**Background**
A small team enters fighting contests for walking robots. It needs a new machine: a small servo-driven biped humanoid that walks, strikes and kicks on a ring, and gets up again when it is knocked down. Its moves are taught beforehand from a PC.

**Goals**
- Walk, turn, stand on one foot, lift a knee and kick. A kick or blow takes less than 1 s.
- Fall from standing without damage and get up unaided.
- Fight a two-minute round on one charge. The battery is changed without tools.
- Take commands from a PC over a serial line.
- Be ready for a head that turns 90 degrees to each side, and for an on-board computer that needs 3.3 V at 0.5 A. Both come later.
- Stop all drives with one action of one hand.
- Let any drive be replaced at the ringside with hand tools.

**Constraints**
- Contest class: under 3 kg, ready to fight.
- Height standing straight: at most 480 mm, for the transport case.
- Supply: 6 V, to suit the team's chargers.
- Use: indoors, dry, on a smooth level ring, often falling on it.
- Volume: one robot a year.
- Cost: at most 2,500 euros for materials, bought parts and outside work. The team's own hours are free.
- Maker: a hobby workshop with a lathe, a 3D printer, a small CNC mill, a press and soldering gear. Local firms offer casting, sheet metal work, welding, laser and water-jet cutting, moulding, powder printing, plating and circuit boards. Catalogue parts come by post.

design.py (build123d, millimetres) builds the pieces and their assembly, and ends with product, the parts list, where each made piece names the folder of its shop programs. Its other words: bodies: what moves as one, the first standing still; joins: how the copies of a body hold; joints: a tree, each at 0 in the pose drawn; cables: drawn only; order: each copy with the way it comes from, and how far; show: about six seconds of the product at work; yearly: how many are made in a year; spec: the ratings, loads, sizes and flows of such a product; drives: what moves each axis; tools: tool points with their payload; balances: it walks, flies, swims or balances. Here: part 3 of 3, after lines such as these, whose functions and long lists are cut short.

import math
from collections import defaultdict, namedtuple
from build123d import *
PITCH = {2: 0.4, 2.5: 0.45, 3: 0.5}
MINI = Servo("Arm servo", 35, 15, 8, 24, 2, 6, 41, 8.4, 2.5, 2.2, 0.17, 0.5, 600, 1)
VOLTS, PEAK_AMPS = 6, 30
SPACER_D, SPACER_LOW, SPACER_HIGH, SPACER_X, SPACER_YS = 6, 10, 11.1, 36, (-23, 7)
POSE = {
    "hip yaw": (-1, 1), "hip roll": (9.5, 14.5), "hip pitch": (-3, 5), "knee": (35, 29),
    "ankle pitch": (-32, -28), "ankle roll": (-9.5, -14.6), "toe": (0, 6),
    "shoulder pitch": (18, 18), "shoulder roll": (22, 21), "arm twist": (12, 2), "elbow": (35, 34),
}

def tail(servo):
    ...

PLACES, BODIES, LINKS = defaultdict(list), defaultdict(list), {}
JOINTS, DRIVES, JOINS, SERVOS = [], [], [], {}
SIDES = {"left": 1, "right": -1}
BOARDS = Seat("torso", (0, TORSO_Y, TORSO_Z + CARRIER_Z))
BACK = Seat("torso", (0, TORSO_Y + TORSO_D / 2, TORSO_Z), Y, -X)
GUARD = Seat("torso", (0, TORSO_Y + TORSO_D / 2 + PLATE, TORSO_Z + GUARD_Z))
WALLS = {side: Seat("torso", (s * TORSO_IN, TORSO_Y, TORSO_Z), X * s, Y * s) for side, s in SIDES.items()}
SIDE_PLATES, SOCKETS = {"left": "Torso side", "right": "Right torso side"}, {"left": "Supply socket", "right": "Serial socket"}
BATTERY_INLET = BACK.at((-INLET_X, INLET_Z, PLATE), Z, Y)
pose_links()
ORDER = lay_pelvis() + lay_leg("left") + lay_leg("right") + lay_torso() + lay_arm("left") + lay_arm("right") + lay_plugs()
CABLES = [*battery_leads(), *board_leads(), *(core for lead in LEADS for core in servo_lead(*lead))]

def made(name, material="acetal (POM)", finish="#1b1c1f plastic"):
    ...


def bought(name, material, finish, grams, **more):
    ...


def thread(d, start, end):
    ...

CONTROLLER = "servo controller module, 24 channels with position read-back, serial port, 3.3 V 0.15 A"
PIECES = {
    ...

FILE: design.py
    "Module spacer": bought("threaded round spacer M3 x 10, outside 6, nylon over a brass thread", "PA6", "white plastic", 0.6,
                            threads=[thread(3, (0, 0, SPACER_LOW), (0, 0, 0))]),
    "Carrier spacer": bought("round spacer 11.1 long (7/16 in), bore 3.2, outside 6, nylon", "PA6", "white plastic", 0.25),
    "Carrier post": bought("round spacer 12.7 long (1/2 in), bore 3.2, outside 6, nylon", "PA6", "white plastic", 0.3),
    "Controller module": bought(CONTROLLER, "FR4", "#1f6b4a plastic", 10),
    "Controller sockets": bought(CONTROLLER, "PA6", "black plastic", 8),
    "Pin strip": bought("pin header 1x25, 2.54 mm pitch, straight", "brass", "tin", 1.5),
    "Servo header": bought("pin header 3x24, 2.54 mm pitch, right angle, 3 A a pin", "brass", "black plastic", 6),
    "Servo plug": bought("J-type servo plug, keyed, 3 poles, 2.54 mm pitch, 3 A", "PA6", "#e6e2d3 plastic", 0.5),
    "Battery inlet": bought("XT30U-M cable socket, 30 A peak", "PA6", "#e39a2b plastic", 1.2),
    "Battery plug": bought("XT30U-F cable plug with grip sleeve, 30 A peak", "PA6", "#e39a2b plastic", 1.8),
    "Logic plug": bought("wire-to-board connector, 2 poles, 2.54 mm pitch, 3 A", "PA6", "#e39a2b plastic", 0.5),
    "Lead fuse": bought("resettable fuse, surface-mounted, size 1812, holds 2.6 A", "FR4", "#3f7a4a plastic", 0.05),
    "Main fuse": bought("fuse 30 A, surface-mounted, 10 x 3.1 x 3.1", "FR4", "white plastic", 0.3),
    "Drive transistor": bought("power MOSFET, logic level, 30 A, surface-mounted, 5 x 6", "PA6", "black plastic", 0.1),
    "Logic converter": bought("step-down converter module 3.3 V 1 A, runs at full duty, surface-mounted", "FR4", "#1f6b4a plastic", 1.5),
    "Front switch": bought("slide switch, right angle, 3 pins at 2.54 mm pitch", "PA6", "black plastic", 0.5),
    **{name: bought("cable socket, keyed, 2 poles, 2.54 mm pitch", "PA6", "black plastic", 0.4) for name in SOCKETS.values()},
    "Battery": bought("NiMH battery pack 6 V 1500 mAh, five 2/3 A 20 C racing cells, 30 A peak, resettable fuse inside", "steel", "#2b2d33 plastic", 120),
    "Battery tie": bought("releasable nylon tie strap 2.5 x 150", "PA6", "black plastic", 0.3),
    **{name: bought("nylon cable tie 2.5 x 100", "PA6", "black plastic", 0.2) for name in ("Bundle tie", "Inlet tie", "Side tie")},
    "Thigh tie": bought("nylon cable tie 2.5 x 150", "PA6", "black plastic", 0.2),
    **{name: {"bought": {"Pan": "ISO7045", "Button": "ISO7380"}[name.split()[0]] + " " + name.split()[-1], "finish": "stainless steel"} for name in PLACES if name.startswith(("Pan screw", "Button screw"))},
    **{f"Case screw M2x{length}": bought(f"servo case screw M2 x {length}, pan head", "stainless steel", "stainless steel", 0.03 * length,
                                         threads=[{"male": True, "d": 2, "pitch": PITCH[2], "from": [0, 0, 0], "to": [0, 0, -length]}]) for length in (25, 30, 35)},
}
PIECES.update({name: made(name) for name in PLACES if name not in PIECES})  # all else is black acetal


def move(seconds, s=1, stance=(), free=(), waist=0, head=0):
    """A taught posture, in degrees from standing straight, with the weight on the left foot if s = 1; the joints that it doesn't name return to the pose."""
    limbs = zip(SIDES, (stance, free)[::s])
    angles = {f"{side} {name}": dict(limb).get(name, POSE[name][k]) - POSE[name][k] for k, (side, limb) in enumerate(limbs) for name in POSE}
    return {"move": {"waist": s * waist, "head": s * head, **angles}, "seconds": seconds}


def leg_angles(yaw, roll, pitch, knee, ankle_pitch, ankle_roll, toe=0):
    return {"hip yaw": yaw, "hip roll": roll, "hip pitch": pitch, "knee": knee, "ankle pitch": ankle_pitch, "ankle roll": ankle_roll, "toe": toe}


def arm_angles(pitch, roll, twist, elbow):
    return {"shoulder pitch": pitch, "shoulder roll": roll, "arm twist": twist, "elbow": elbow}


# No foot lifts from the wide pose, nor under a level trunk: that would ask 1.1 to 1.4 N m of a hip roll servo. The light foot first slides in on its toe,
# and the trunk leans about 25 degrees over the stance leg, whose knee bends 57 degrees at most while it stands alone.
# Weight then asks at most 0.65 N m of a hip roll or knee servo, of their rated 0.7, and on one leg the mass centre lies over 25 inside the sole.
ARM_OUT, ARM_BENT, ARM_GUARD = arm_angles(0, 85, 0, 5), arm_angles(-30, 20, 0, 70), arm_angles(-45, 25, 0, 80)
SHIFT = {  # both feet where the pose has them, and a quarter of the weight on the light one
    1: (leg_angles(6.5, 11.5, -5, 51.5, -47, -0.5) | ARM_OUT, leg_angles(-12, 11.5, 9.5, 15, -6, -23.5, toe=18.5) | ARM_BENT),
    -1: (leg_angles(-5, 18.5, -14.5, 61, -47, -3.5) | ARM_OUT, leg_angles(3.5, 5.5, 5, 8, -3, -21, toe=10) | ARM_BENT),
}
LEAN = leg_angles(-4, 14, -29, 56.5, -32, 9.5) | ARM_OUT, leg_angles(-3, -9, -22.5, 27, 17, -15.5, toe=28) | ARM_BENT  # the free toe just touches
NARROW = 2 * [leg_angles(0, 1.5, -3, 25, -21, -1.5) | ARM_GUARD]  # upright, on both feet
KNEE_UP = leg_angles(0, 20, -20, 52, -34, 6) | ARM_OUT, leg_angles(0, -9, -50, 95, -35, -10, toe=30) | ARM_BENT
KICK = leg_angles(0, 22, -33, 30, -8, 6) | arm_angles(20, 110, 45, 5), leg_angles(15, -9, -50, 40, 10, 0) | arm_angles(-80, 25, -45, 10)


def bout(s):
    """The weight goes over one foot; the other leg lifts its knee, kicks with a blow of the arm, and is set down from above."""
    return [move(0.8, s, *LEAN), move(0.6, s, *KNEE_UP, waist=15, head=-15), move(0.5, s, *KICK, waist=35, head=-80), move(0.7, s, *LEAN)]


SHOW = [move(0.6, 1, *SHIFT[1]), *bout(1), move(0.8, 1, *NARROW), *bout(-1), move(0.8, -1, *SHIFT[-1]), move(0.6)]

product = {
    "name": "Contest biped",
    "yearly": 1,
    "balances": True,  # it stands only under power, and keeps its balance by taught postures, with no gyro
    "pieces": PIECES,
    "bodies": BODIES,
    "joins": JOINS,
    "joints": JOINTS,
    "drives": DRIVES,
    "tools": [{"on": drive["by"][0], "at": SERVOS[drive["joint"]].case.point((tail(MINI) + MINI.lug_reach, 0, 0)), "payload_kg": 0.02} for drive in DRIVES if drive["joint"].endswith("elbow")],
    # Servo rail, 6 V, 30 A peak: battery, 16 AWG lead, XT30 plug and inlet on the back guard, 16 AWG pair inside the torso, 30 A fuse, a MOSFET that the slide switch gates, a pour, and a 2.6 A resettable fuse for each lead.
    # The pack's 0.08 ohm, an estimate, limits it: all 24 servos stalled (0.12 ohm) draw 30 A at 3.6 V, so their peak torques are not all there at once.
    # Logic rail, 3.3 V, 0.15 A: a step-down converter behind the switch feeds the pull-ups and, by the two-pole plug, the controller.
    # The second two-pole plug takes that rail, which the converter limits to 1 A, to the supply socket on the left side, for the planned main computer.
    # The converter runs at full duty and drops 0.1 V, so it holds down to 3.4 V; a spent pack (5.5 V) with all servos stalled still leaves the controller 3.2 V.
    # Each of the 24 servos (2.5 A at stall, 1 A in the arms) has its driver and potentiometer inside, and one three-wire lead to a keyed plug on its header column:
    # black ground, red 6 V, white pulse and position read-back, which the carrier takes to the controller's pin strip. There are no brakes.
    # Command: a PC, plugged to the serial socket on the right side (yellow data, white ground), teaches the postures and calls the moves.
    # Stop: the switch in front, or pulling the battery plug on the back guard, cuts all drives.
    "cables": CABLES,
    "order": ORDER,
    "show": SHOW,
    # No lasting load is rated: an arm's servos give way at 4 N across the stub, the waist's and a leg's at 2 N m.
    "spec": {"grams": 2400, "volts": VOLTS},
}
